**Product**
A withdrawable three-pole vacuum circuit breaker on its own truck, for indoor 12 kV switchgear.

**Who needs it and why**
Utilities and factories feed transformers and large motors through 650 mm cubicles. They want a breaker that one person can isolate, withdraw and exchange.

**Electrical duty**
- 12 kV, 1250 A, 50 Hz, to IEC 62271-100 and -200
- Breaks 31.5 kA and carries it for 4 s; 80 kA peak
- Withstands 42 kV at power frequency and 75 kV impulse

**Fits the existing cubicle**
- Rails for wheels 500 mm over all
- Side slots for latch tongues 20 x 4 mm, 21.5 mm above the rail
- Six fixed contacts, 49 mm: pitch 150 mm, rows 280 and 555 mm above the rail
- 200 mm between test and service positions, driven by a crank with a 14 mm square
- 220 V DC control supply, 2 A at most in each circuit

**Operation**
- Ready to close again within 15 s of closing
- If the drive's electrics fail, an operator makes it ready with our 13 mm hexagon crank, in 60 turns at most
- Racking in 25 turns at most
- With the supply dead: opens by hand and on overcurrent from the 5 A current transformers, but refuses to close
- 10,000 operations

**Safety**
- No racking while closed, while either latch is free, or while the cubicle's earthing switch is closed
- No closing between test and service positions

**Size and mass**
- 140 kg at most, the limit of the service lift
- 720 mm deep at most when withdrawn

**Business**
- 1,500 a year; a middle-priced product
- The maker builds medium-voltage switchgear. There is no money for large casting dies, and press tools pay only for small parts used by the thousand.

---

**What 80 kA does to three poles**

Two forces size the poles. At the contact spots the current pushes the contacts apart. With a spot of 1 mm radius on a 58 mm contact, that is 10⁻⁷ x 80,000² x ln(29/1), about 2,150 N. I set the contact springs to 3,100 N a pole.

Neighbouring poles also push each other sideways: 0.87 x 2 x 10⁻⁷ x 80,000² / 0.15 x 0.275, about 2,000 N over the length between the terminals. Each pole therefore stands on four M10 screws, and ribs tie the shelf beneath it to the floor.

The contacts part by 11 mm. A further 3 mm of travel compresses the contact springs, so each drive rod moves 14 mm.

**Insulating at a 150 mm pitch**

Bare interrupters would be cheapest. Their live end caps are 83 mm across, which leaves 67 mm of air at this pitch, and I want about 120 mm for 75 kV. So each interrupter is cast into epoxy about 10 mm thick. A 2 mm silicone cushion lies between, because resin and alumina shrink differently.

The moving stem needs a flexible connection. A sliding contact would wear over 10,000 strokes. I use ninety copper foils, 44 x 0.1 mm, in a hanging loop. Their 396 mm² carry 3.2 A/mm² at 1250 A, the highest density among the stems, arms and links.

**A closing stroke behind a 2 A supply**

Closing loads the three sets of contact springs, at most 3 x 3,100 N x 3 mm = 28 J. It also stretches the opening spring from 850 to 1,420 N over 20 mm, another 23 J. That makes 51 J in about 30 ms, or 1.7 kW, while the supply gives 440 W. A direct solenoid is out. A magnetic actuator with capacitors could do it, but the hand crank could not make it ready.

A charged spring suits both the supply and the crank. Its wire is 8 mm and its coil 55 mm outside. A crank of 28 mm radius stretches it by 55 mm, from 440 to 2,090 N, which stores 70 J.

The crank stops 12 degrees past dead centre. There the spring's pull passes only 5.2 mm from the shaft's axis and turns it with 11 N m. A prop holds that at 30 mm radius with about 365 N, so a light push releases it.

A 16 rpm gear motor drives the camshaft through a 2:1 chain. One turn takes 7.5 s. The hand crank turns a 24:1 worm into the same pinion, so charging takes 48 turns. Roller clutches let either drive overrun the other.

**Finding room for the drive**

Under the poles there is no room, since the lower contacts are only 280 mm above the rail. The drive goes in front, in a bay 157 mm deep inside. A closing spring laid fore and aft needs 276 mm between its pins, and about 305 mm with its hangers. That would bring the breaker to nearly 790 mm. Stood upright, it fits the bay, and the breaker is 640 mm deep.

The cam pushes a roller down, and a link turns the main shaft. Three toggles then tilt rockers that lift the pole rods. The cam roller runs on needles, as a plain pin would waste too much of the spring's work. The main shaft is 22 mm hexagon bar, so its levers need no keys.

**Holding 125 N m and letting go with 30 N**

Closed, the springs turn the main shaft with about 125 N m. At the latch roller's 48 mm radius that is 2.6 kN. Dragging a simple hook from under it would take some 260 N, and a solenoid on 1 A gives 30 N. So a pawl takes the thrust almost through its own pivot, and its tail bears up against a half-round trip shaft.

The open button, the trip magnet and two overcurrent releases all turn this shaft. The releases take their power from the current transformers and work with the supply dead. A small blocking magnet must be energised before the close shaft can turn, so a dead supply also prevents closing.

**A truck that refuses mistakes**

The beam latches to the cubicle, and a screw moves the rest of the truck. A 5 mm lead would need 40 turns; a 10 mm lead needs 20.

- Studs on the tray sit in keyholes in the latch tongues. They come free only when both tongues are fully out.
- While the breaker is closed, a fork 10 mm thick straddles flats on the screw at either end of the travel.
- Between the positions a rail lifts a bar by 8 mm into the way of the close paddle.
- A closed earthing switch pushes in a slide that bolts one of the guide rails. Once the truck has moved, a strip blocks that switch.

**Making 1,500 a year**

The frame is 4 mm mild steel, laser cut, folded and welded. Plates of 10 mm would take it from an estimated 30 kg to about 75 kg, and the breaker to 165 kg. Welding moves thin sheet, so the bearing seats are bored in line afterwards and their bosses carry stock for it.

Press tools pay for the contact fingers, 144 in each breaker, and for toggle links and rocker plates. Cam, pawl, prop and rollers are 16MnCr5, case hardened, with their round bores and the rollers' outsides ground. The poles are cast by pressure gelation, with 1 degree of draft on the core. The fascia, flags and buttons are moulded in ABS.

I buy the gear motor, solenoids, damper, switches, needle bearings, clutches, chain, disc springs and closing spring coil.

**Order of assembly**

1. Braze the interrupters, add the terminals and cast the poles.
2. Weld, bore and coat the frame.
3. Fit rockers and latches through the open front, with the opening spring hooked in slack, and slide the main shaft in from the side. Then draw the spring up from the roof.
4. Fit the motor, magnets and close shaft, then the camshaft. Pin the closing spring with its crank at the bottom, where it pulls only 440 N.
5. Bolt on the poles; set gap and contact spring travel with the two nuts on each rod.
6. Bolt on the truck, then add arms, shields, control lead and cover.

**Check against the brief**

- *1250 A:* to be tested, like all else in IEC 62271-100 and -200. At an estimated 45 micro-ohms a pole the loss is 3 x 45 x 10⁻⁶ x 1250² = 211 W.
- *31.5 kA:* breaking to be tested. Over 4 s the foils warm by about 160 K from 20 °C, or 210 K from 90 °C, also to be tested.
- *80 kA peak:* 3,100 N against about 2,150 N; to be tested.
- *42 and 75 kV:* to be tested. With the contacts open, the foil loop hangs only about 120 mm above the earthed shelf, with no reserve. If it flashes over there, the loop must be shortened or the shelf insulated.
- *Cubicle fit:* met. Wheels 500 mm over all, tulips for 49 mm contacts at 150 mm pitch and at 280 and 555 mm, tongues 20 x 4 mm at 21.5 mm, travel 200 mm, crank square 14 mm.
- *Ready in 15 s:* 7.5 s at rated speed, to be tested under load. The spring needs about 40 N m at its peak and the motor gives 44 before losses, so it may briefly exceed its rating.
- *Crank turns:* met, 48 of 60 for charging and 20 of 25 for racking.
- *2 A a circuit:* met in steady running, with 0.5 A for the motor and 1 A for a magnet. The motor's starting current is to be tested; above 2 A it needs a series resistor.
- *Dead supply and interlocks:* provided; to be tested, including with worn parts.
- *10,000 operations:* to be tested.
- *Mass:* met, about 120 kg against 140 kg.
- *Depth:* met, 640 mm against 720 mm.
- *Exchange by one person:* not shown; the forces on crank and handles must be measured.
- *Price:* not costed. The moulds for poles and fascia must be priced too, as money for tools is short.

One hazard and two thin margins stay open. After closing, the backstop leaves about 16 J in the closing spring, which must be let down before service. Charged, it holds 70 J, and with the supply dead the close button can't release it. Before release, the drive must get a way to slacken it from outside the frame in either state. Still to be worked out is whether the backstop can be freed under its 30 N m, or the spring's lower pin let up by about 29 mm from a pull of some 1,060 N, and by about 63 mm from 2,090 N when charged. A screw through the floor would have only 12.5 mm above the lead nut. The opening spring has only about a fifth in hand over the air pressure and bellows that draw the contacts shut, by estimate. It must be made stronger before release, once their pull has been measured; each further 100 N takes 2 J more from the closing spring and adds load to the latch. The model still has the weaker opening spring and lacks a way to slacken the closing spring from outside. And the closing spring's energy margin, 1.4-fold over the whole stroke but only 1.2-fold at its tightest point, shrinks if the contact spring travel is set above 3 mm. The highest setting must be worked out with the stronger opening spring.

design.py (build123d, millimetres) builds the pieces and their assembly, and ends with product, the parts list, where each made piece names the folder of its shop programs. Its other words: bodies: what moves as one, the first standing still; joins: how the copies of a body hold; joints: a tree, each at 0 in the pose drawn; stops: copies that meet at the end of a range; loops: pins that close a linkage; couples: gears, screws, belts and cables; followers: pushed along until they touch; rolls: how it runs on the floor; springs: their two ends; order: each copy with the way it comes from, and how far; show: about six seconds of the product at work; along: threaded on before the wire is fixed; bends: pressed aside as the other moves; yearly: how many are made in a year; spec: the ratings, loads, sizes and flows of such a product; drives: what moves each axis; tools: tool points with their payload; harnesses: wires and cables with their ends, holds and runs, cut to length; fills: oil, gas, sand, potting or vacuum in a vessel, not drawn. Part 1 of 8:

FILE: design.py
"""Withdrawable vacuum circuit breaker, 12 kV, 1250 A, 31.5 kA: closed, spring charged, truck in test position."""

import math
from contextlib import contextmanager
from functools import cache

from build123d import *


# ---------------------------------------------------------------- plane geometry
# Points of the drive are (y, z), seen from the right; angles run from +y toward +z.


def about(middle, size):
    return (middle - size / 2, middle + size / 2)


def polar(radius, angle, centre=(0, 0)):
    return Vector(centre) + Vector(radius, 0).rotate(Axis.Z, angle)


def heading(a, b):
    return math.degrees(math.atan2(b.Y - a.Y, b.X - a.X))


def meet(a, from_a, b, from_b, hand):
    """The pin that joins a link on a to a link on b, left (1) or right (-1) of the line from a to b."""
    span = (b - a).length
    return polar(from_a, heading(a, b) + hand * math.degrees(math.acos((from_a**2 + span**2 - from_b**2) / (2 * from_a * span))), a)


def beside(points, distance):
    """The line that runs at a distance to the left of a line of straights."""
    points = [Vector(p) for p in points]
    normals = [(b - a).normalized().rotate(Axis.Z, 90) for a, b in zip(points, points[1:])]
    return [p + (m + n) * (distance / (1 + m.dot(n))) for p, m, n in zip(points, normals[:1] + normals, normals + normals[-1:])]


# ---------------------------------------------------------------- sizes
RATED_KV = 12
SIDES = (-1, 1)
RUN = 0.05  # play of a running fit, off the shaft
TIGHT, PIN_TIGHT = 0.045, 0.02  # interference of a press fit, and of a pin up to 10
CUP_TIGHT, BRONZE_TIGHT = 0.018, 0.03  # seats of drawn cups: N6 in steel, R6 in bronze
DOWEL_HOLE = 6 - PIN_TIGHT
RACE_PLAY = 0.01  # a journal on which needles run, off its size
CLEAR = {3: 3.4, 4: 4.5, 5: 5.5, 6: 6.6, 8: 9, 10: 11, 12: 13, 16: 17}  # clearance holes
PITCH = {3: 0.5, 4: 0.7, 5: 0.8, 6: 1, 8: 1.25, 10: 1.5, 12: 1.75, 16: 2}  # ISO 261, coarse
TAP_RUN_ON = 2  # pitches of tap drill beyond a blind thread
CLIPS = {6: (5, 11, 0.7), 10: (8, 16, 1), 12: (9, 18.5, 1.1), 16: (12, 23, 1.3)}  # shaft: groove, outside and thickness of its DIN 6799 clip
WASHERS = {3: (7, 3.2, 0.5), 4: (9, 4.3, 0.8), 6: (12, 6.4, 1.6), 8: (16, 8.4, 1.6), 10: (20, 10.5, 2), 12: (24, 13, 2.5), 16: (30, 17, 3)}  # ISO 7089: outside, bore, thickness
CONICAL = {8: (18, 8.4, 2), 12: (29, 13, 3)}  # DIN 6796, pressed flat
SERRATED = {5: (10, 5.3, 0.6), 6: (11, 6.4, 0.7)}  # DIN 6798 A
CLINCH_D, CLINCH_H, CLINCH_HOLE, CLINCH_SHANK = 11, 4, 8.7, 0.9  # self-clinching nut M6
CLIP_GAP = 0.2  # end play under a clip
WELD_PLAY = 1.5  # more of it on pins and rods that span the welded frame
PIN_HEAD = 2
SPRING_PIN, STOP_DOWEL = (3, 20, 0.6), (6, 26, 1.2)  # ISO 8752: diameter, length and wall
SHOULDER_R = 0.6  # inside corners of hardened shafts
DRAFT = 0.6  # least draft of the mouldings
LEAN = math.tan(math.radians(DRAFT))

# Truck
RAIL_Z = 4  # top of the cubicle's rails
WHEEL_D, WHEEL_HALF, WHEEL_Y = 36, 250, (53, 373)
AXLE_Z, AXLE_D, WHEEL_BUSH = RAIL_Z + WHEEL_D / 2, 14, (16, 15)
AXLE_END, AXLE_SOCKET, STUD_FLATS = 20, (8, 5, 1.5), 10  # a key in the axle's hexagon, and a spanner on a stud's flats, hold against the nut
TRUCK_T = 3
TRAY_HALF, TRAY_Y, TRAY_Z, TRAY_LEDGE = 228, (27, 397), (5, 48), 56
TRAY_FLOOR, TRAY_RELIEF, TRAY_HOLE_Y = TRAY_Z[0] + TRUCK_T, 8, (116, 150)
TRAY_SIDE_Y = (TRAY_Y[0] + TRAY_RELIEF, TRAY_Y[1] - TRAY_RELIEF)
FEET = [(s * 385 / 2, y) for s in SIDES for y in (77, 77 + 275)]
LEDGE_RIB_Y = (FEET[0][1] + 20, FEET[1][1] - 20)
BEAM_HALF, BEAM_H, BEAM_Z, BEAM_END_Y, BEAM_RELIEF = 251, 42, RAIL_Z + 21.5, 24, 6.5
TONGUE_TIP, TONGUE_ROOT, TONGUE_H, TONGUE_Y, TONGUE_TRAVEL = 265.5, 104, 20, (12, 16), 16
TONGUE_GUIDE_X, TONGUE_SPRING = 75, (10, 0.9)  # the spring's outside and wire
TONGUE_T, TONGUE_TAIL, TAIL_H = TONGUE_Y[1] - TONGUE_Y[0], 69, 6
CATCH_X, CATCH_SWING, CATCH_EYE, CATCH_FOOT, CATCH_SEAT = 45.5, 11, (16, 6), TRUCK_T - BEAM_H / 2, -14  # heights from the beam's middle
CATCH_WIRE, CATCH_COILS, CATCH_PITCH, CATCH_SPLAY, CATCH_BEND = 1, 6.5, 1.4, 20, 1.5  # its torsion spring
DOUBLER_HALF, DOUBLER_Y = 150, (7, TRAY_Y[0])
KEYHOLE_X, KEY_HEAD_D, KEY_NECK_D, KEY_SHOULDER, KEEPER_W, KEEPER_T = 132, 12, 7, 3, 26, 5
HANDLE_X, HANDLE_SPAN, HANDLE_D = 157, 88, 9
HANDLE_LEG, HANDLE_BEND = [(TONGUE_Y[0], 0), (-10, 0), (-31, 13)], 1.5 * HANDLE_D
HANDLE_LEGS = [HANDLE_X + s * HANDLE_SPAN / 2 for s in SIDES]
NOSE_HALF, NOSE_H, NOSE_Y, NOSE_T, NOSE_SCREW_X = 80, 45, -26, 2.5, 61
COLLAR_D, COLLAR_BORE, COLLAR_BOLT_X, COLLAR_FLANGE_Y, COLLAR_FLOOR, COLLAR_Y = 42, 31, 28, -8.5, -13, -36
RACK_TRAVEL, RACK_LEAD, SCREW_D, SCREW_CORE = 200, 10, 20, 16
SCREW_CREST, CRANK_SQUARE, SCREW_DRIVE, SCREW_POINT = SCREW_D - 0.1, 14, (-33, -14), (424, 438)
NUT_Y, NUT_SCREW_X = (TRAY_Y[0] + TRUCK_T, 60), 19
SCREW_STOP_Y, STOP_RING_D, STOP_RING_L, SCREW_HOLE = NUT_Y[1] + RACK_TRAVEL, 26, 20, 24
GUIDE_X, GUIDE_Z, GUIDE_END, GUIDE_POST_Y, TRAY_RIB_X = 35, (15, 36), 300, 66, (31, 31 + TRUCK_T)
LOCK_Y, LOCK_W, LOCK_LIFT, LOCK_STUD_Z = 47.5, 13, 8, (100, 152)
LOCK_NOTCH = (1, 15)  # half its length in the rail, at the floor and at the top
FORK_Y, FORK_W, FORK_T, FORK_FOOT, FORK_GAP, FORK_LIFT, FORK_PLAY = 105, 56, 10, 16.5, 12.6, 24, 0.3
FORK_GUIDE_Z, FORK_GUIDE_W, FORK_HEAD_W, FORK_WINDOW_W, FORK_LEDGE_Z, FORK_PIN_SEAT = 84, 24, 72, 36, 97.5, 10
SCREW_FLATS, SCREW_FLATS_Y = 12, [(FORK_Y - 7, FORK_Y + 17), (FORK_Y + RACK_TRAVEL - 17, FORK_Y + RACK_TRAVEL + 7)]
SCREW_THREAD_Y = (NUT_Y[0] - 1, SCREW_FLATS_Y[1][1] + 7)
STRIKER_T, STRIKER_Y, STRIKER_SCREWS = 2, GUIDE_END - 4, [(GUIDE_END - 24, 21), (GUIDE_END - 14, 21)]
STRIP_EDGE, STRIP_W, STRIP_Y, STRIP_T = 244, 34, (30, 317), 2
SLIDE_Y, SLIDE_W, SLIDE_T, SLIDE_BOLT_Y, SLIDE_BOLT_W = 195, 60, 5, 16, 16
SLIDE_Z = about(29, SLIDE_T)
SLIDE_POST_X, SLIDE_GUIDE_X, SLIDE_TRAVEL, SLOT_PLAY = (88, 88 + TRUCK_T), 165, 10, 0.2
SLIDE_SCREW_X, SLIDE_ROOT = SLIDE_POST_X[0] - 3.5, SLIDE_POST_X[1] + TONGUE_ROOT - TONGUE_GUIDE_X
POSITION_SWITCH_X, SWITCH_SETTING = 68, 4  # each pair is set to the striker in slots
ROD_WINDOW_W, ROD_WINDOW_Y = 38, (295, 355)
EARTH_BAR_X, EARTH_BAR_Y, EARTH_BAR_W, EARTH_BAR_T, EARTH_BAR_SCREWS = -110, (110, 388), 40, 4, (160, 340)

# Frame
FRAME_T, FRAME_HALF, SIDE_X = 4, 220, 214
FRAME_Y, FRAME_Z = (2, 401), (52, 493)
BACK_Y, KNEE_Z, SHELF_Y, SHELF_Z, LIP_Z = 167, 276, 218.5, 120, 75
FLOOR_Z = FRAME_Z[0] + FRAME_T
BACK_LINE = [(4, FRAME_Z[1] - FRAME_T / 2), (BACK_Y - FRAME_T / 2, FRAME_Z[1] - FRAME_T / 2), (BACK_Y - FRAME_T / 2, KNEE_Z), (SHELF_Y, SHELF_Z - FRAME_T / 2), (FRAME_Y[1], SHELF_Z - FRAME_T / 2)]
LEFT, WALL_A, WALL_B, WALL_C, WALL_D, RIGHT = [(x, x + FRAME_T) for x in (-SIDE_X, -122, -49, 45, 178, SIDE_X - FRAME_T)]  # both faces of each upright plate
PARTITION_END, ROCKER_LUG_X = 252, (-WALL_D[1], -WALL_A[1])
LIFT_HOLE, LOOM_HOLE, EARTH_SCREW = (138, 458), (125, 462), (121, 369)
LIFT_HOLE_D, CAMSHAFT_HOLE_D, SPARE_HOLE, SPARE_FIXINGS, BACK_SLOT_Z = 34, 44, (50, 203), [(40, 264), (40, 214)], (429, 434)
ROD_HOLE_D, HATCH_W, HATCH_Y, FOOT_D, FOOT_SEAT, FOOT_H = 70, 104, (PARTITION_END + FRAME_T, 388), 30, 18, 15
SHELF_RIB_X = 75
BOSS_D, BOSS_SEAT, BOSS_L = 35, 32, 16.8
CAP_GROOVE, CAP_GROOVE_D = (2.4, 4.4), 27
JOURNAL, NEEDLE_OD, NEEDLE_L = 20, 26, 12  # needle bearing HK2012
RACE = JOURNAL - RACE_PLAY
BACKSTOP_BORE, BACKSTOP_OD, BACKSTOP_L = 25, 32, 30  # roller clutch with bearings HFL2530, the camshaft's right bearing
BACKSTOP_BOSS_D, BACKSTOP_SEAT, BACKSTOP_RACE = 42, 40, BACKSTOP_BORE - RACE_PLAY

# Shields, ramps and cover
SHIELD_T, SHIELD_HALF, SHIELD_Y, SHIELD_TOP = 2, 245, 64, 643
SHIELD_SCREWS = [(s * 228, z) for s in SIDES for z in (508, 625)]
SHIELD_FIXINGS = [(86, z) for z in (100, 235, 474)]
SHIELD_LIP_Y, SIDE_SHIELD_Y = 101, (16, 98)
BRACKET_X, BRACKET_Y, BRACKET_CUT_Z, BRACKET_TAB_X, BRACKET_TAB_Y = 186, -13, (515, 531), (191, 213), -19
RAMP_T, RAMP_HALF, RAMP_Y, RAMP_H = 3, 246, (268, 453), 78
RAMP_Z = RAIL_Z + 76 + RAMP_H / 2
RAMP_HOLE_Y, RAMP_HOLE_RISE = (286, 357), 16
RAMP_FIXINGS, RAMP_BOSS_SEAT = [(y, RAMP_Z - RAMP_HOLE_RISE) for y in RAMP_HOLE_Y], 14
COVER_T, COVER_HALF, COVER_Z, COVER_FLAP_Y, COVER_FLAP_Z = 1.5, 218, (54, 496.5), 14, (80, 473)
COVER_Y = FRAME_Y[0] - COVER_T
COVER_SCREWS = [(s * 206, 68) for s in SIDES]
COVER_PINS, COVER_PIN_D = [(s * 202, 11.5) for s in SIDES], 5
FLAG_OPENING, COUNTER_OPENING = (52, 48), (39, 33)  # in the cover, behind the fascia
FASCIA_HALF, FASCIA_Z, FASCIA_Y, FASCIA_T = 183, (64, 494), -13, 2.5
FASCIA_BORDER, FASCIA_HEADER_Z, FASCIA_LINES, FASCIA_RUNGS, RATING_PANEL_Z = 5.5, 453, (25.5, 52, 89), (345, 368, 395, 431.5), 184
FASCIA_PADS = [(20.8, 6, (397, 429.5)), (19.3, 9, (347, 366))]  # beside the middle windows: x, width and heights
FASCIA_SCREWS = [(x, z) for x in (-168, 168) for z in (90, 290, 476)]
FLAG_X, FLAG_WINDOW, COUNTER_WINDOW = (0, 109), (34, 22.5), (22, 10)  # position flag and spring flag; widths and heights
BUTTON_X, BUTTON_Z, BUTTON_W, BUTTON_H, BUTTON_TRAVEL = 70.5, 278, 35, 32.5, 7
BUTTON_SPRING = (12, 0.7)  # outside and wire
BUTTON_BOSS_D, BUTTON_BOSS_Y, BUTTON_GUIDE_SEAT, BUTTON_GUIDE_Y, PUSH_ROD_D = 9.4, (FASCIA_Y + 1.5, -2.5), 13, 25, 6

# Control lead
CONDUIT_D, CONDUIT_ROOT, CONDUIT_BORE, CONDUIT_PITCH = 35, 31, 28, 7
GLAND_W, GLAND_L, GLAND_DEPTH = 41, 18, 2 * CONDUIT_PITCH
ELBOW_X, ELBOW_Y, ELBOW_L, ELBOW_AXIS = -116, 39, 61, 21.5
GLAND_LEG, CLIP_BACK, CLIP_L, CLIP_TONGUE, CLIP_CATCH = 19, 21, 21, (4.5, 13.5), -3  # from the mouth and the conduit's axis
ELBOW_NECK, ELBOW_FOOT = 25.5, (-FRAME_T - 2.7, -FRAME_T - 0.2)  # where it enters the roof, and its toes beneath
PLUG_AT, PLUG_TILT = Vector(-12, 21, 541.5), 3.5
PLUG_L, PLUG_W, PLUG_H, PLUG_WALL, PLUG_GLAND_Z = 190, 54, (78, 73), 2.5, 59
PLUG_PIVOT, PLUG_CATCH, PLUG_LEVER_T, LEVER_REST, LEVER_TIP = (100, 39.5), (97, 9), 2.8, 146, (187, 96)
PLUG_KEY_D, PLUG_KEY_Z, PLUG_SKIRT = 36, -9, 0.7
LID_LIP, LID_BOSS_Z, LID_EDGE = 1.5, 61, [(0, PLUG_WALL), (12, PLUG_WALL), (12.5, 6), (73, 6), (78, 9), (103, 9), (108, 6), (182.5, 6), (183, PLUG_WALL), (PLUG_L, PLUG_WALL)]  # (x, depth) of its rim
SOCKETS, SOCKET_TOP = sorted((PLUG_L / 2 + 10 * (k - (count - 1) / 2), y) for y, count in ((-12, 14), (-4, 15), (4, 15), (12, 14)) for k in range(count)), 34
PLUG_SCREWS, PLUG_SEAT = [(x, s * 18) for x in (10, PLUG_L - 10) for s in SIDES], 28

# Poles; heights above the floor, with the contacts closed
POLE_X, POLE_Y = (-150, 0, 150), 315
ARM_Z = (RAIL_Z + 280, RAIL_Z + 280 + 275)
POLE_R, POLE_HEAD_R, POLE_SHOULDER_Z, POLE_TOP, POLE_BOSS_R = 56.5, 40, 504, 605, 42
POLE_RIBS, POLE_RIB_Z, POLE_RIB_PITCH, ROD_SHEDS, ROD_SHED_PITCH = 4, 50, 16, 4, 14
SLEEVE_Y, SLEEVE_LAP, SLEEVE_STRETCH = 82, 20, 0.6  # the arm sleeve's rim, and how far it is drawn over the pole's boss
SLEEVE_RINGS, SLEEVE_SEAM = (9, 14, 19), 0.3  # grooves round its cuff, and the height of its seam
TERMINAL_D, TERMINAL_FACE, TERMINAL_THREAD, TERMINAL_BOLT_Z = 50, SLEEVE_Y + SLEEVE_LAP, 27, 1
TERMINAL_POCKET, TERMINAL_CAP_D, TERMINAL_CAP_Z = CONICAL[12][0] + 1, 32, (16.5, 19)  # the room of the upper terminal's bolt
LUG_D, LUG_Y, LUG_GROOVE, LUG_FLATS, LUG_SCREW_Y = 64, 66, (76, 86), 52, 90  # the lower terminal
POLE_INSERTS, INSERT_D, INSERT_L = [(s * 40, y) for s in SIDES for y in (-47, 60)], 18, 25
CAVITY_R, CAVITY_HALF, CAVITY_TOP, CORE_DRAFT = 40, 23.5, 318, 1  # at the top
CERAMIC_D, CERAMIC_BORE, CERAMIC_Z, CUSHION_T = 88, 76, (335, 485), 2
CAP_T, CAP_H, CAP_HOLE = 1, 12, 36
BOTTLE_Z = (CERAMIC_Z[0] - CAP_H, CERAMIC_Z[1] + CAP_H)
CONTACT_D, CONTACT_T, CONTACT_Z, STEM_D, STEM_Z = 58, 8, 425, 28, (300, 540)
VAPOUR_D, VAPOUR_L, BELLOWS_TOP, END_SHIELD_Z, CUP_SHIELD_T = 70, 68, 385, 489, 1
BEAD_BORE, BEAD_H, VAPOUR_FLANGE = 71.5, 8, (74.5, 0.8)
BELLOWS_D, STEM_FLATS, STEM_FLAT_L, TERMINAL_SEAT = (48, 38), 24, 62, 22
GUIDE_RING_D, GUIDE_FLANGE_T, GUIDE_SCREWS = 54, 4, [polar(22.5, 45 + 90 * k) for k in range(4)]
GAP, WIPE = 11, 3
CONTACT_FORCE, FAULT_FORCE = 3100, 2000  # newtons on a pole: from its contact spring, and sideways at 80 kA peak
FOIL_W, FOIL_T, FOIL_PLY, FOIL_SCREW_X, FOIL_SCREW_Z, FOIL_PAD = 44, 9, 0.1, 14, 14, 20  # the screws from the lower arm's axis
FOIL_SCREWS, FOIL_CLAMP_T = [(s * FOIL_SCREW_X, FOIL_SCREW_Z) for s in SIDES], 8
FOIL_LEGS, FOIL_LOOP_Z = (32.5, LUG_Y - FOIL_T / 2), -32.5  # middle of the pack
FOIL_LINE = [*[(y, STEM_Z[0] - ARM_Z[0] - FOIL_T / 2) for y in (-16, FOIL_LEGS[0])], *[(y, FOIL_LOOP_Z) for y in FOIL_LEGS], (FOIL_LEGS[1], FOIL_SCREW_Z + FOIL_PAD / 2)]
DISC_OD, DISC_ID, DISC_T, DISCS, DISC_Z = 31.5, 16.3, 1.75, 16, (231, 264)
CUP_D, CUP_Z, RING_NUT_D, RING_NUT_H, RING_NUT_NOSE, PLUNGER_D, PLUNGER_TAIL = 42, (207, 282), 36, 10, 2.5, 22, 16
TAIL_HEXAGON, TAIL_REACH, TAIL_ROOM, TAIL_PLAY, CUP_FLATS = 13, 17, 1.5, 0.15, (36, 10)  # the plunger's key in the cup, and the cup's in the resin
TAIL_PILOT = WIPE + 1.5  # the plunger's round goes so far into the cup's floor, and never leaves the lowest disc
PLUNGER_SHOULDER = STEM_Z[0] - FOIL_T - CONICAL[12][2]
ROD_Z, STUD_Z, STUD_THREAD, STUD_HEXAGON = (126, 262), (67, 152), 52, 16
ARM_D, ARM_BORE, ARM_L, ARM_FOOT, TULIP_PIN, TULIP_MOUTH = 55, 35, 157, 25, 49, 29
FINGERS, FINGER_T, CAGE_T, CAGE_AT, GARTER_AT, GARTER_R, GARTER_D = 24, 4, 2, (2, 8), (-2, 19), 35.5, 5  # from the arm's tip

# Main shaft and pole linkage
HEXAGON, SPACER_D, SPACER_BORE = 22, 30, 25.5
SHIM = (37, 26, 1)  # DIN 988, chosen from 0.1 to 2 thick for 0.4 of end play
MAIN, ROCKER, BUSH_SEAT = Vector(144, 177), Vector(235, 86), 34
CRANK_ARM, CRANK_ARM_T, TOGGLE_ANGLE, TOGGLE_LINK, ROCKER_ARM, ROCKER_TIP = 32, 16, 258, 62, 90, 12
LINK_T, LEVER_T, PLATE_GAP, PIN_D, PIVOT_D, HUB_SEAT, STAY_D = 4, 5, 0.5, 12, 16, 24, 8
LINK_IN = CRANK_ARM_T / 2 + PLATE_GAP  # faces of links and levers, from the middle of their arm
LINK_OUT = LINK_IN + LINK_T
LEVER_IN = LINK_OUT + PLATE_GAP
LEVER_OUT = LEVER_IN + LEVER_T
KNEE = polar(CRANK_ARM, TOGGLE_ANGLE, MAIN)
ROCKER_PIN = meet(ROCKER, ROCKER_ARM, KNEE, TOGGLE_LINK, 1)
TRUNNION, TRUNNION_H = Vector(POLE_Y, ROCKER.Y + (GAP + WIPE) / 2), 20
SHOE_D, SHOE_FLATS, SHOE_FLANGE = 20, 16, 1.5  # a bronze shoe on each of the trunnion's pins slides in the rocker's fork
TRUNNION_CHEEK = LEVER_IN - SHOE_FLANGE - 0.3
ROCKER_JIG_HOLES = [(p - ROCKER) / 2 for p in (ROCKER_PIN, TRUNNION)]  # they hold a pair for welding and milling
ROCKER_SWING = 2 * heading(ROCKER, TRUNNION)
OPEN_KNEE = meet(MAIN, CRANK_ARM, polar(ROCKER_ARM, heading(ROCKER, ROCKER_PIN) - ROCKER_SWING, ROCKER), TOGGLE_LINK, -1)
OPEN = heading(MAIN, OPEN_KNEE) - heading(MAIN, KNEE)  # the main shaft's turn from closed to open
SIGNAL_PIN, SIGNAL_T, SIGNAL_X, SIGNAL_LINK_T = polar(40, 170, MAIN), 4, (-142, -38), 3  # arms for auxiliary switch and flag
LEAF_X, LEAF_Z, LEAF_TIP, LEAF_ROOT, LEAF_SEAT_T = (-43, -21), (99, 100.5), FORK_Y - 13, (240, 255), 5  # the leaf spring from the middle rocker to the lock fork
LEAF_SCREWS = [(x, LEAF_ROOT[1] - 6.5) for x in about(sum(LEAF_X) / 2, 10)]
FORK_PIN = Vector(LEAF_X[1] + 2, FORK_Y, LEAF_Z[1] + SPRING_PIN[0] / 2)
FORK_SCREWS = [(s * 18, FRAME_Z[0] - FORK_LIFT - 4.25) for s in SIDES]  # their heads stop under the floor

# Trip latch, opening spring and damper
LATCH_X, LATCH_GAP, PAWL_T, LATCH_ROLLER_D, SMALL_PIN_D = -94, 12, 8, 18, 10
ROLLER_NEEDLE_OD, ROLLER_NEEDLE_L, SMALL_RACE = 14, 10, SMALL_PIN_D - RACE_PLAY  # needle bearing HK1010
LATCH_OUT = LATCH_GAP / 2 + LEVER_T
LATCH_ROLLER, DAMPER_ROLLER, OPENING_PIN, STOP_PIN = polar(48, 158, MAIN), polar(34, 19, MAIN), polar(32, 190, MAIN), polar(34, 235, MAIN)
PAWL, PAWL_SWING, PAWL_THRUST = Vector(95, 238), 13, 100  # the thrust passes in front of the pivot, so that only the trip shaft keeps the pawl from turning away
PAWL_STOP, PAWL_PLAY, PAWL_SPRING = Vector(64, 232), 0.8, (9, 1.4)  # unloaded, the tail sinks clear of the trip shaft
PAWL_SLEEVE_X = [(WALL_A[1] + PLATE_GAP, LATCH_X - PAWL_T / 2 - CLIP_GAP), (LATCH_X + PAWL_T / 2 + CLIP_GAP, WALL_B[0] - PLATE_GAP)]
# The main shaft's turn past the latch, unloaded: under the springs' 125 N m, twist and play take 1.2 degrees of it, and 3 with the bar at h11 and all else at its worst.
OVERDRIVE, SET_DOWN, OVERSHOOT = 4, 1, 5  # on the cam's crest, at its tip, and at the stop
OPENING_X, OPENING_ANCHOR, OPENING_SPRING = -65, Vector(147, 455), (30, 6)  # outside and wire
TENSIONER_D, TENSIONER_Z, TENSIONER_SLOT = 20, (-9, 17, 76), (7, 12)  # from its pin: the fork's two ends, and the thread's
DAMPER_H, DAMPER_STROKE = 90, 12
HALF_SHAFT, HALF_SHAFT_D, RELEASE, SHAFT_FLAT, PADDLE_T = Vector(62, 258), 12, 19, 1, 2.5
PADDLE_Y = HALF_SHAFT.X - HALF_SHAFT_D / 2 + SHAFT_FLAT - PADDLE_T
PUSH_ROD_SEAT, PUSH_ROD_Y = PUSH_ROD_D - 0.05, (BUTTON_BOSS_Y[0] + 1.5, PADDLE_Y - 1.2)
PADDLE_W, PADDLE_TOP, LOCK_EAR_Z = (16, 22), 31, (228, 242)  # trip and close paddles
PADDLE_TOE = 7  # the feet taper, to keep the trip shaft light
TRIP_STOP = HALF_SHAFT + Vector(PADDLE_Y + PADDLE_T - HALF_SHAFT.X, PADDLE_TOP).rotate(Axis.Z, -RELEASE)
STOP_BRACKET_T, STOP_BRACKET_Y, STOP_BRACKET_Z, STOP_FIXINGS = 2.5, (55, 72), (269, 296), [(60, 276), (60, 288)]
RETURN_ARM, RETURN_T, RETURN_SPAN, RETURN_SPRING, PEG_D, PEG_SEAT, PEG_NECK = 18, 4, 34, (8, 0.8), 6, 4, 3.5
PEG_NECKS, PEG_NECK_W = (5.5, 5.5 + FRAME_T + PLATE_GAP), 1.5  # from the peg's shoulder
TRIP_SPRING = (8, 1)  # outside and wire
PAWL_PEG = polar(15, 30, PAWL)
PAWL_ANCHOR = polar(RETURN_SPAN, 120, PAWL_PEG)
HALF_SHAFT_PEG = polar(RETURN_ARM, 0, HALF_SHAFT)
HALF_SHAFT_ANCHOR = polar(RETURN_SPAN, 90, HALF_SHAFT_PEG)

# Camshaft and closing spring
CAMSHAFT, CAM_X, CAM_T, CAM_R, CAM_ROLLER_D = Vector(80, 318), 101, 12, 46, 24
CAM_LIFT, CAM_DROP = (10, 155), 200  # turn from the charged position: all along the lift the spring has given at least 1.2 times the work done
CAM_NEEDLE_OD, CAM_NEEDLE_L = 18, 12  # needle bearing HK1212
CAM_LEVER, CAM_LEVER_ARM, DRIVE_ANGLE = Vector(142, 279), 52, TOGGLE_ANGLE - 60
CAM_ROLLER = meet(CAM_LEVER, CAM_LEVER_ARM, CAMSHAFT, CAM_R + CAM_ROLLER_D / 2, 1)
DRIVE_PIN = polar(CRANK_ARM, DRIVE_ANGLE, MAIN)
DRIVE_LINK = (CAM_ROLLER - DRIVE_PIN).length
CLOSING_ANCHOR, CLOSING_SPRING, CRANK_R, PAST_CENTRE, CRANK_X = Vector(45, 72), (55, 8), 28, 12, (30, 44.5)
CLOSING_COILS, CLOSING_PITCH, HANGER_T, HANGER_W, HANGER_HOLES = 19, 12.7, 4, 64, 4  # the pitch when charged
HANGER_EYE_R, HANGER_BUSH_D, CRANK_BUSH_L = 14.5, 20, 14
CRANK_ANGLE = heading(CLOSING_ANCHOR, CAMSHAFT) - PAST_CENTRE
CRANK_PIN = polar(CRANK_R, CRANK_ANGLE, CAMSHAFT)
CLOSING_AIM, HANGER_REACH = heading(CLOSING_ANCHOR, CRANK_PIN), ((CRANK_PIN - CLOSING_ANCHOR).length - CLOSING_COILS * CLOSING_PITCH) / 2  # from a pin to the wire's end
HOLD_R, HOLD_WHEEL_D, HOLD_WHEEL_X, PROP_X = 30, 92, (141.5, 151.5), 153.5
PROP_LAP, PROP_HEEL = 5, 22  # its face beyond the roller's contact, and its heel's reach
PROP_BOSS_D, PROP_BOSS_SEAT, PROP_BOSS_L, PROP_BUSH = 22, 20, 19, (14, 15)  # the close shaft's bearing reaches out to the prop
HOLD_ROLLER = meet(CAMSHAFT, HOLD_R, HALF_SHAFT, math.sqrt((CAMSHAFT - HALF_SHAFT).length ** 2 - HOLD_R**2), 1)  # it runs straight at the close shaft
FEELER_PIN, FEELER_PIN_D, FEELER_T = polar(36, 58, CAMSHAFT), 6, 2

# Drive pawl, between sprocket and holding wheel; its points are from the camshaft's axis, with the pawl lifted out
RATCHET_R, RATCHET_ROOT, RATCHET_CORNER, RUN_DOWN = 26, 20, 2, 6  # the sprocket's one tooth stops so many degrees behind the pawl
DOG_T, DOG_PIN_D, DOG_BOSS_R, DOG_TAIL_R, DOG_ARM, DOG_REACH, DOG_SWING, DOG_OVER = 6, 8, 7, 4.5, 13.5, 52, 14, 5
DOG_X = HOLD_WHEEL_X[0] - CLIP_GAP - DOG_T
DOG, LIMIT_STUD, LIMIT_HEAD_D, LIMIT_SHANK_D, LIMIT_FLATS = polar(34, 219), polar(53.5, 233.5), 20, 12, (3, 13)
DOG_TAIL, DOG_FACE = meet(DOG, DOG_ARM, LIMIT_STUD, LIMIT_HEAD_D / 2 + DOG_TAIL_R, 1), heading(Vector(), DOG) - DOG_REACH
DOG_POST, DOG_SPRING, DOG_SPRING_SEAT = polar(32.5, 260), (4, 0.5), 0.5  # the seats lie so far from the middles of post and tail
DOG_STOP_D, DOG_STOP_L, DOG_STOP_ARM = 5, 16, 10  # the dowel on which the tail lands when the closing stroke flings the hook out toward the chain
DOG_STOP = DOG + Vector(DOG_STOP_ARM, DOG_TAIL_R + DOG_STOP_D / 2).rotate(Axis.Z, heading(DOG, DOG_TAIL) + DOG_OVER)

# Charging train
CHAIN_X, CHAIN_PITCH, CHAIN_ROLLER, CHAIN_LINKS, TEETH, TOOTH_T, CHAIN_SPAN = 131.5, 12.7, 8.51, 42, (26, 13), 7.2, 140.4  # chain 08B-1
PINION_Z = 180
PINION = Vector(CAMSHAFT.X - math.sqrt(CHAIN_SPAN**2 - (CAMSHAFT.Y - PINION_Z) ** 2), PINION_Z)
MOTOR, MOTOR_D, GEARBOX_X, MOTOR_SCREWS = Vector(48, 98), 72, 91, [(y, z) for y in (26, 70) for z in (84, 194)]
GEARBOX_Y, GEARBOX_Z, GEARBOX_STEP, GEARBOX_JOINT_X, MOTOR_X, MOTOR_CAP_X = (16, 80), (66, 205), (78, 140), 60, (84, 176), 165.5
GEARBOX_SCREWS = [(y, GEARBOX_Z[1] - 6) for y in about(sum(GEARBOX_Y) / 2, 52)]  # the heads of its case screws
CLUTCH_BORE, CLUTCH_OD, CLUTCH_L, MOTOR_CLUTCH_L = 20, 26, 16, 26  # roller clutches HF2016, and HFL2026 with its own bearings
PINION_X, PINION_HUB_D, STUB_BORE = (111.5, 141.5), 36, CLUTCH_BORE + 0.03  # the stub is a raceway, h6, so its bushes have the play
WORM_X, WORM_MODULE, WORM_PITCH_D, WORM_TEETH, WHEEL_FACE, WORM_BACKLASH = 158, 2, 18, 24, 12, 0.25
WORM_LEAD, WORM_ROOT, CRANK_HEXAGON, WORM_DRIVE = math.pi * WORM_MODULE, WORM_PITCH_D - 2.5 * WORM_MODULE, 12.9, (-9, 8)
WORM_START = PINION.X - 2.5 * WORM_LEAD
WORM_Z = PINION_Z + (WORM_PITCH_D + WORM_MODULE * WORM_TEETH) / 2
WORM_BOX_X, WORM_BOX_Y, WORM_BOX_Z, WORM_POCKET, WORM_BORE, WORM_BUSH_L = (142, WALL_D[0]), (14, 92), (147, 230), 54, 23, 14
PINION_BUSH_D, WORM_BORE_END, WHEEL_HUB_D, WHEEL_HUB_L = 42, WORM_BOX_Y[1] - 14, 36, 20
WHEEL_ROOM, WHEEL_LAND = about(WORM_X, WHEEL_FACE + 2 * CLIP_GAP), (WHEEL_HUB_L - WHEEL_FACE) / 2
WORM_JOURNAL, WORM_FLANGE, CIRCLIP = 15, 2, (14.3, 1)  # DIN 471: groove and thickness
CIRCLIP_Y = WORM_BOX_Y[0] - WORM_FLANGE - CLIP_GAP
WORM_BOX_SCREWS = [(22, 156), (84, 156), (21, 194), (86, 196)]

# Flags, switches, magnets and board
FLAG_SHAFT, FLAG_SHAFT_D, FLAG_R, FLAG_SWING, FLAG_OVER = Vector(70, 413), 10, 71, 25, 2.4
FLAG_PIN, FLAG_PEG, POSITION_HUB = polar(54, -12, FLAG_SHAFT), polar(45, 233, FLAG_SHAFT), (-30, WALL_C[0] - PLATE_GAP)
FLAG_W, FLAG_T, FLAG_HUB_D, FLAG_HEXAGON, POSITION_WEB, SPRING_WEB = 46, 2.5, 17, 13.5, 1, 105
SPRING_FLAG_X, FEELER_X, FEELER_SCREW_X, FLAG_SCREW_X = about(FLAG_X[1], FLAG_W), 113, (138, 162), 91
POSITION_DRAW, SPRING_DRAW = 180 - FLAG_SWING / 2, 183 + FLAG_SWING / 2  # the signs leave the mould midway between them
FLAG_RETURN_PEG = polar(RETURN_ARM, 0, FLAG_SHAFT)
FLAG_ANCHOR = polar(RETURN_SPAN, -90, FLAG_RETURN_PEG)
SWITCH_TABS = {"COM": (-9, -12), "NC": (18, 3.2), "NO": (18, -2.3)}
SWITCH_T, SWITCH_HOLES, SWITCH_TIP, SWITCH_PRESSED, SWITCH_TRAVEL = 10.3, [(-11.1, 5.15), (11.1, -5.15)], Vector(6.3, 10.75), 1.6, 2.2  # microswitch V3
SPRING_SWITCH = FLAG_SHAFT + Vector(13, FLAG_SHAFT_D / 2 - SHAFT_FLAT + FEELER_T - SWITCH_PRESSED) + SWITCH_TIP
COUNTER, COUNTER_BACK, COUNTER_FLANGE, COUNTER_HALF, COUNTER_Z = Vector(15, 354), 24, 2, 17, (337, 363)
DIGITS, DIGIT_PITCH, DIGIT_Y, DIGIT_Z, COUNTER_BRACKET_T = 5, 4.2, -8, (352, 360), 3
COUNTER_SCREWS, COUNTER_FIXINGS = [(0, z + s * 3.5) for s, z in zip(SIDES, COUNTER_Z)], [(14, 333), (14, 345)]
AUX, AUX_SIZE, AUX_WAFERS, AUX_WAFER, AUX_FIRST, AUX_TAB = Vector(40, 367), 60, 8, 7.5, 8.5, Vector(16, 30)
AUX_PIN, AUX_SCREWS = polar(22, -30, AUX), [AUX + Vector(-21, -21), AUX + Vector(21, 21)]
MAGNET_W, MAGNET_DEEP, MAGNET_L, MAGNET_TIP, MAGNET_TAIL, MAGNET_STROKE = 37, 30, 62, 23, 33, 16
MAGNET_HOLES = [(-5, 55), (5, 55), (-5, 37), (5, 37)]
MAGNET_Y, MAGNET_Z, COIL_D, MAGNET_BORE, MAGNET_NUT = 26, 147, 28.5, 8, 4
CLOSE_MAGNET = Vector(PADDLE_Y + PADDLE_T + 1.5 + MAGNET_TIP + MAGNET_L, 214)
MAGNET_SCREWS = [(MAGNET_Y + u, MAGNET_Z + v) for u, v in MAGNET_HOLES[:3]]
CLOSE_MAGNET_SCREWS = [CLOSE_MAGNET + Vector(-v, u) for u, v in MAGNET_HOLES[:3]]
BLOCK, BLOCK_L, BLOCK_W, BLOCK_H, BLOCK_T, BLOCK_AXIS = Vector(96, 251), 30, 20, 16, 2, 8.5  # blocking magnet: its front face and its frame
BLOCK_COIL_D, BLOCK_PLUNGER_D, BLOCK_NOSE, BLOCK_SPRING_L, BLOCK_CAP, BLOCK_STROKE, BLOCK_HOLES = 12, 6, 21, 13, 1.5, 8, (7.5, 22.5)
BLOCK_SCREWS = [BLOCK + Vector(y, 0) for y in BLOCK_HOLES]
BLOCK_SWITCH = BLOCK + Vector(BLOCK_L + BLOCK_CAP + BLOCK_STROKE - SWITCH_PRESSED, 0) - SWITCH_TIP.rotate(Axis.Z, 90)
BLOCK_SWITCH_SCREWS = [BLOCK_SWITCH + Vector(p).rotate(Axis.Z, 90) for p in SWITCH_HOLES]
CARRIER_Y, CARRIER_Z, CARRIER_H, CARRIER_SCREWS = (10, 104), (272, 466), 12, [(37, 281), (37, 457)]
BOARD_SIZE, BOARD_SEAT = (86, 186, 1.6), 10
BOARD_CENTRE, BOARD_HOLES = Vector(sum(CARRIER_Y) / 2, sum(CARRIER_Z) / 2), [(u * 38, v * 88) for u in SIDES for v in (-1, 0, 1)]
HEADERS, HEADER_PITCH = {"J1": Vector(29, 44), "J2": Vector(29, -41.5)}, 5.08

# Ways of the wiring, by partition
LOOM_GROMMET, GROMMET = (22, 15), (16, 11)  # hole and bore
RELEASE_HOLE, MOTOR_HOLE, TRUCK_HOLE = (58, 76), (108, 100), (196, 130)  # the last is (x, y) in the floor
LOOM_WALLS, GROMMETS = (WALL_A, WALL_B, WALL_C), {WALL_A: [RELEASE_HOLE], WALL_D: [LOOM_HOLE, MOTOR_HOLE]}
LOCK_WASHER_T, LUG_T = SERRATED[5][2], 1  # under the earth screw
TIE_HOLE, TIE_SPAN = 5, 12  # a cable tie passes through two holes
TIES = {
    WALL_A: {"a1": (112, 375), "a2": (79, 290), "a3": (79, 205), "a4": (79, 125)},
    WALL_C: {"c1": (118, 388), "c2": (118, 298)},
    WALL_D: {"d1": (128, 412), "d2": (120, 320), "d3": (102, 205), "d4": (130, 110)},
}
TRAY_TIES = {"service": (125, 110), "test": (125, 262)}
TIE_BASE, TIE_BASE_H = Vector(-175, BACK_Y - FRAME_T, 385), 7
TIE_MOUNT, TIE_MOUNT_H = Vector(42, 261), 10  # on the right side, above the truck's plug


# ---------------------------------------------------------------- sketches and features
TOP, FRONT, SIDE = Plane.XY, Plane.XZ, Plane.YZ  # sketches in (x, y), (x, z) and (y, z)
ADD, CUT, KEEP = Mode.ADD, Mode.SUBTRACT, Mode.INTERSECT


def corner(point, radius):
    return (point.X, point.Y, radius)


def outline(*corners):
    """A closed sketch of straights; a corner (u, v, radius) is rounded."""
    points = [Vector(*tuple(c)[:2]) for c in corners]
    ends, arcs = [], []
    for k, (c, p) in enumerate(zip(corners, points)):
        radius = (*c, 0)[2]
        back, on = (points[k - 1] - p).normalized(), (points[(k + 1) % len(points)] - p).normalized()
        half = math.radians(back.get_angle(on)) / 2
        ends.append((p + back * (radius / math.tan(half)), p + on * (radius / math.tan(half))))
        if radius:
            arcs.append((ends[-1][0], p + (back + on).normalized() * (radius / math.sin(half) - radius), ends[-1][1]))
    with BuildSketch() as sketch:
        with BuildLine():
            for arc in arcs:
                ThreePointArc(*arc)
            for (_, a), (b, _) in zip(ends, ends[1:] + ends[:1]):
                if (b - a).length > 1e-6:
                    Line(a, b)
        make_face()
    return sketch.sketch


def oblong(u, v, radius=0):
    return outline((u[0], v[0], radius), (u[1], v[0], radius), (u[1], v[1], radius), (u[0], v[1], radius))


def lobes(*circles):
    """A lever's outline: tangents round circles (centre, radius), listed anticlockwise."""
    circles = [(Vector(c), r) for c, r in circles]
    pairs = list(zip(circles, circles[1:] + circles[:1]))
    normals = [heading(a, b) - math.degrees(math.acos((r - s) / (b - a).length)) for (a, r), (b, s) in pairs]
    with BuildSketch() as sketch:
        with BuildLine():
            for k, ((a, r), (b, s)) in enumerate(pairs):
                start, end = normals[k - 1], normals[k]
                ThreePointArc(polar(r, start, a), polar(r, start + (end - start) % 360 / 2, a), polar(r, end, a))
                Line(polar(r, end, a), polar(s, end, b))
        make_face()
    return sketch.sketch


def slot(a, b, width):
    return lobes((a, width / 2), (b, width / 2))


def arc_slot(centre, radius, start, end, width):
    with BuildSketch() as sketch:
        with BuildLine(mode=Mode.PRIVATE):
            path = CenterArc(centre, radius, start, end - start)
        SlotArc(path, width)
    return sketch.sketch


def sector(inner, outer, start, end):
    with BuildSketch() as sketch:
        with BuildLine():
            CenterArc((0, 0), outer, start, end - start)
            Polyline(polar(outer, end), (0, 0), polar(outer, start))
        make_face()
        Circle(inner, mode=CUT)
    return sketch.sketch


def polygon(flats, sides=6, angle=0):
    with BuildSketch() as sketch:
        RegularPolygon(flats / 2, sides, major_radius=False, rotation=angle)
    return sketch.sketch


def flatted(d, angle):
    """A round with one flat, which looks along the angle."""
    with BuildSketch() as sketch:
        Circle(d / 2)
        with Locations(polar(d - SHAFT_FLAT + RUN, angle)):
            Rectangle(d, d, rotation=angle, mode=CUT)
    return sketch.sketch


def sheet_face(line, t, hand, radius):
    """The corners of one face of a sheet that is bent along a middle line."""
    points = [Vector(p) for p in line]
    turns = [(b - a).cross(c - b).Z for a, b, c in zip(points, points[1:], points[2:])]
    radii = [0, *(radius if turn * hand > 0 else radius + t for turn in turns), 0]
    return [corner(p, r) for p, r in zip(beside(line, hand * t / 2), radii)]


def folded(line, t, radius=None):
    """The section of a bent sheet; the inside radius is one thickness unless given."""
    return outline(*sheet_face(line, t, -1, radius or t), *sheet_face(line, t, 1, radius or t)[::-1])


def pad(sketch, start, end, plane=TOP, mode=ADD, draft=0):
    """Extrudes a sketch between two values of the coordinate that is square to its plane."""
    way = sum(plane.z_dir)
    extrude(plane.offset(start * way) * sketch, amount=abs(end - start), dir=plane.z_dir * math.copysign(1, way * (end - start)), taper=draft, mode=mode)


def block(x, y, z, mode=ADD):
    with Locations((sum(x) / 2, sum(y) / 2, sum(z) / 2)):
        Box(abs(x[1] - x[0]), abs(y[1] - y[0]), abs(z[1] - z[0]), mode=mode)


def boss(d, start, end, at=((0, 0),), plane=TOP, mode=ADD, draft=0):
    with BuildSketch() as rounds:
        with Locations(*at):
            Circle(d / 2)
    pad(rounds.sketch, start, end, plane, mode, draft)


def drill(d, start, end, at=((0, 0),), plane=TOP):
    boss(d, start, end, at, plane, CUT)


def turn(*corners, at=Location(), mode=ADD):
    """Revolves a half section of corners (radius, height) about z of the place given."""
    revolve(at * (FRONT * outline(*corners)), Axis.Z.located(at), mode=mode)


def steps(start, *lengths, lead=0.5):
    """A turned piece along z: each (diameter, up to) in turn, with chamfered ends."""
    edge, z = [], start
    for d, end in lengths:
        edge += [(d / 2, z), (d / 2, end)]
        z = end
    first, last = edge[0][0], edge[-1][0]
    turn((0, start), (first - lead, start), (first, start + lead), *edge[1:-1], (last, z - lead), (last - lead, z), (0, z))


def tap(d, mouth, end, at=((0, 0),), plane=TOP):
    """A blind tapped hole."""
    drill(d, mouth, end, at, plane)
    drill(d - PITCH[d], end, end + math.copysign(TAP_RUN_ON * PITCH[d], end - mouth), at, plane)


def undercut(root, start, end):
    """A relief at the end of a thread or a ground seat."""
    turn((root / 2, start), (root, start), (root, end), (root / 2, end), mode=CUT)


def two_flats(width, span):
    """Flats on both sides of a round along z."""
    for s in SIDES:
        block((s * width / 2, s * width), (-width, width), span, CUT)


def blends(r, start, end):
    """Rounds the corners between a round along z and both faces of a collar on it."""
    rim = r + 1.5 * SHOULDER_R
    turn((0, start - 1), (r, start - 1), (r, start, SHOULDER_R), (rim, start), (rim, end), (r, end, SHOULDER_R), (r, end + 1), (0, end + 1))


def centre_hole(d, z):
    turn((0, z), (d / 2, z), (0, z + d / 2 / math.tan(math.radians(30))), mode=CUT)

def lead_in(d, *mouths, size=0.5):
    """Chamfers the mouths of a bore along z."""
    for z in mouths:
        turn((0, z - size), (d / 2, z - size), (d / 2 + size, z), (d / 2, z + size), (0, z + size), mode=CUT)


def groove(d, face, way=1):
    """The groove of a DIN 6799 clip that stands beyond a face on a shaft along z."""
    root, _, t = CLIPS[d]
    near, far = face + way * CLIP_GAP, face + way * (CLIP_GAP + t + 0.05)
    turn((root / 2, near), (d, near), (d, far), (root / 2, far), mode=CUT)


def left_thread(section, lead, start, turns):
    """Cuts a left-hand groove of a section (radius, height) along z."""
    path = Edge.make_helix(lead, lead, section[0][0], lefthand=True)
    one = Solid.sweep((FRONT * outline(*section)).face(), path, is_frenet=True)
    for k in range(turns):
        add(Pos(0, 0, start + k * lead) * one, mode=CUT, clean=False)


def tube(outside, bore, length):
    with BuildPart() as ring:
        boss(outside, 0, length)
        drill(bore, 0, length)
    return ring.part


def sleeve(outside, bore, length):
    with BuildPart() as ring:
        steps(0, (outside, length), lead=0.3)
        drill(bore, 0, length)
        lead_in(bore, 0, length, size=0.3)
    return ring.part


def headed_pin(d, grip, *more_grooves, play=RUN):
    with BuildPart() as pin:
        steps(-PIN_HEAD, (d + 4, 0), (d - play, grip + 3.5))
        for face, way in ((grip, 1), *more_grooves):
            groove(d, face, way)
    return pin.part


def flat_link(length, width, t, hole, stay=None):
    with BuildPart() as link:
        pad(slot((0, 0), (length, 0), width), 0, t)
        drill(hole, 0, t, [(0, 0), (length, 0)])
        if stay:
            drill(stay, 0, t, [(length / 2, 0)])
    return link.part


def coil_spring(outside, wire, length):
    return tube(outside, outside - 2 * wire, length)


def open_spring(outside, wire, length, coils):
    with BuildPart() as spring:
        with BuildLine():
            path = Helix((length - wire) / coils, length - wire, (outside - wire) / 2, (0, 0, wire / 2))
        with BuildSketch(Plane(path @ 0, z_dir=path % 0)):
            Circle(wire / 2)
        sweep(is_frenet=True)
    return spring.part


def hooked_spring(outside, wire, inside_hooks):
    length, eye, r = inside_hooks + wire, outside - wire, wire / 2
    coils = (eye - 0.45 * wire, length - eye + 0.45 * wire)
    with BuildPart() as spring:
        for z, end in zip((eye / 2, length - eye / 2), coils):
            turn((eye / 2 - r, -r, 0.9 * r), (eye / 2, -r), (eye / 2, r), (eye / 2 - r, r, 0.9 * r), at=Pos(0, 0, z) * Rot(90, 0, 0))
            block((eye / 2 - 0.4 * wire, eye / 2 - 0.1 * wire), about(0, r), (z, end))
        turn((eye / 2 - r, coils[0]), (eye / 2 + r, coils[0]), (eye / 2 + r, coils[1]), (eye / 2 - r, coils[1]))
    return spring.part


X, Y, Z = Vector(1, 0, 0), Vector(0, 1, 0), Vector(0, 0, 1)


def facing(point, way, x_dir=None):
    """The place of a round piece whose z points along a way."""
    return Plane(point, x_dir or (Y if abs(way.X) > 0.5 else X), way).location


def spot(x, point=(0, 0)):
    return Vector(x, Vector(point).X, Vector(point).Y)


def across(x, point=(0, 0), angle=0, way=1):
    """The place of a piece of the drive: its z along the shafts, its x at an angle."""
    return facing(spot(x, point), X * way, spot(0, polar(1, angle)))


# ---------------------------------------------------------------- truck


def tie_holes(ties):
    return [(hole, v) for u, v in ties.values() for hole in about(u, TIE_SPAN)]


def loose(span):
    """The slot in which a bar of this span slides."""
    return (span[0] - SLOT_PLAY, span[1] + SLOT_PLAY)


def make_tray():
    m = TRUCK_T / 2
    x, low, high = TRAY_HALF - m, TRAY_Z[0] + m, TRAY_Z[1] - TRUCK_T
    front, rear = TRAY_Y[0] + m, TRAY_Y[1] - m
    with BuildPart() as tray:
        pad(folded([(-x, high), (-x, low), (x, low), (x, high)], TRUCK_T), *TRAY_SIDE_Y, FRONT)
        pad(folded([(front, high), (front, low), (rear, low), (rear, high)], TRUCK_T), TRAY_RELIEF - TRAY_HALF, TRAY_HALF - TRAY_RELIEF, SIDE)
        drill(10.2, -TRAY_HALF, TRAY_HALF, [(y, AXLE_Z) for y in WHEEL_Y], SIDE)
        drill(5, -TRAY_HALF, TRAY_HALF, [(y, AXLE_Z) for y in TRAY_HOLE_Y], SIDE)
        drill(TIE_HOLE, TRAY_Z[0], TRAY_FLOOR, tie_holes(TRAY_TIES))
        drill(32, TRAY_Z[0], TRAY_FLOOR, FEET)  # for the socket spanner
        drill(SCREW_HOLE, *TRAY_Y, [(0, BEAM_Z)], FRONT)
        drill(STOP_RING_D + 1, TRAY_Y[1] - TRUCK_T, TRAY_Y[1], [(0, BEAM_Z)], FRONT)  # the stop ring goes in from behind
        drill(CLEAR[6], TRAY_Y[0], NUT_Y[0], [(s * NUT_SCREW_X, BEAM_Z) for s in SIDES], FRONT)
        for s in SIDES:
            block(loose(about(s * (GUIDE_X + m), TRUCK_T)), (TRAY_Y[0], NUT_Y[0]), loose(GUIDE_Z), CUT)
        block(about(x, TRUCK_T), loose(about(SLIDE_Y, SLIDE_W)), loose(SLIDE_Z), CUT)
        drill(CLEAR[6], TRAY_Z[0], TRAY_FLOOR, [(EARTH_BAR_X, y) for y in EARTH_BAR_SCREWS])
        drill(8.2, TRAY_Y[0], NUT_Y[0], [(s * KEYHOLE_X, BEAM_Z) for s in SIDES], FRONT)
        for at in AT["Position switch screw"]:
            pad(slot(*[(at.position.X, y) for y in about(at.position.Y, SWITCH_SETTING)], CLEAR[3]), TRAY_Z[0], TRAY_FLOOR, mode=CUT)
        for pole in POLE_X:  # way to the rod nuts
            pad(oblong(about(pole, ROD_WINDOW_W), ROD_WINDOW_Y, 12), TRAY_Z[0], TRAY_FLOOR, mode=CUT)
    return tray.part


def make_tray_ledge():  # welded on, as a brake can't return a flange so wide
    sheet = about(0, TRUCK_T)
    with BuildPart() as ledge:
        pad(oblong((TRAY_HALF - TRAY_LEDGE, TRAY_HALF), TRAY_Y, 2), *sheet)
        drill(CLEAR[12], *sheet, FEET[2:])
        drill(LOOM_GROMMET[0], *sheet, [TRUCK_HOLE])
    return ledge.part


def make_ledge_rib():  # props a ledge beside each foot of the frame
    inner, wall, top = TRAY_HALF - TRAY_LEDGE, TRAY_HALF - TRUCK_T, TRAY_Z[1] - TRUCK_T
    with BuildPart() as rib:
        pad(outline((inner, TRAY_FLOOR), (wall, TRAY_FLOOR, TRUCK_T + 1), (wall, top), (inner, top)), *about(0, TRUCK_T), FRONT)
    return rib.part


def make_tray_rib():  # leads the nut's thrust into the tray, and bears the tips of the earthing slide's bolts
    front, rear, top = NUT_Y[0], TRAY_Y[1] - TRUCK_T, GUIDE_Z[1] + 6
    with BuildPart() as rib:
        pad(outline((front, TRAY_FLOOR, TRUCK_T + 1), (rear, TRAY_FLOOR, TRUCK_T + 1), (rear, top), (front, top)), 0, TRUCK_T)
        bolt_slots()
    return rib.part


def make_guide_post():  # second bearing of a guide rail
    sheet = about(0, TRUCK_T)
    with BuildPart() as post:
        pad(oblong((TRAY_RIB_X[1], GUIDE_X + 12), (TRAY_FLOOR, GUIDE_Z[1] + 6)), *sheet, FRONT)
        block(loose((TRAY_RIB_X[1], GUIDE_X + TRUCK_T)), sheet, loose(GUIDE_Z), CUT)
    return post.part


def make_earthing_strip():  # stands in the way of the cubicle's earthing switch once the truck has moved
    root, (front, rear) = STRIP_EDGE - STRIP_W, STRIP_Y
    with BuildPart() as strip:
        pad(outline((root, front), (STRIP_EDGE, front, 2), (STRIP_EDGE, rear - 17, 2), (STRIP_EDGE - 18, rear), (root, rear)), 0, STRIP_T)
    return strip.part


def make_earthing_slide():  # a closed earthing switch pushes it in, and its bolts lock a guide rail in test position
    half, (inner, outer), finger = SLIDE_W / 2, about(SLIDE_BOLT_Y, SLIDE_BOLT_W), TAIL_H / 2
    tip, tail, shoulder, ramp = GUIDE_X + TRUCK_T + 1, SLIDE_POST_X[0] - 3, SLIDE_POST_X[1] + SLIDE_TRAVEL, STRIP_EDGE - SLIDE_TRAVEL - 1
    bolt = [(SLIDE_ROOT, inner), (tip + 2, inner), (tip, inner + 1), (tip, outer - 1), (tip + 2, outer), (shoulder, outer)]
    side = [(tail, finger), (SLIDE_ROOT, finger), *bolt, (shoulder, half), (ramp, half), (STRIP_EDGE, inner)]
    with BuildPart() as slide:
        pad(outline(*[(x, -y) for x, y in side], *side[::-1]), *SLIDE_Z)
        drill(4, *SLIDE_Z, [(SLIDE_SCREW_X, SLIDE_BOLT_Y)])
    return slide.part


def bolt_slots():
    for s in SIDES:
        block(loose(about(SLIDE_Y + s * SLIDE_BOLT_Y, SLIDE_BOLT_W)), loose(SLIDE_Z), (0, TRUCK_T), CUT)


def make_slide_post():
    with BuildPart() as post:
        pad(oblong(about(SLIDE_Y, SLIDE_W), (TRAY_FLOOR, SLIDE_Z[1] + 7)), 0, TRUCK_T)
        bolt_slots()
        block(loose(about(SLIDE_Y, TAIL_H)), loose(SLIDE_Z), (0, TRUCK_T), CUT)
    return post.part


def make_slide_guide():
    with BuildPart() as guide:
        pad(oblong(about(SLIDE_Y, SLIDE_W + 14), (TRAY_FLOOR, SLIDE_Z[1] + 7)), 0, TRUCK_T)
        block(loose(about(SLIDE_Y, SLIDE_W)), loose(SLIDE_Z), (0, TRUCK_T), CUT)
    return guide.part


def make_earth_bar():  # wipes the cubicle's earth contact
    half, (front, rear), taper = EARTH_BAR_W / 2, EARTH_BAR_Y, 18
    with BuildPart() as bar:
        pad(outline((-half, front), (half, front), (half, rear - taper), (half / 2, rear), (-half / 2, rear), (-half, rear - taper)), -EARTH_BAR_T, 0)
        with Locations(*[facing((0, y, -EARTH_BAR_T), -Z) for y in EARTH_BAR_SCREWS]):
            CounterSinkHole(CLEAR[6] / 2, HEADS["ISO10642"][6][0] / 2, counter_sink_angle=90)
    return bar.part
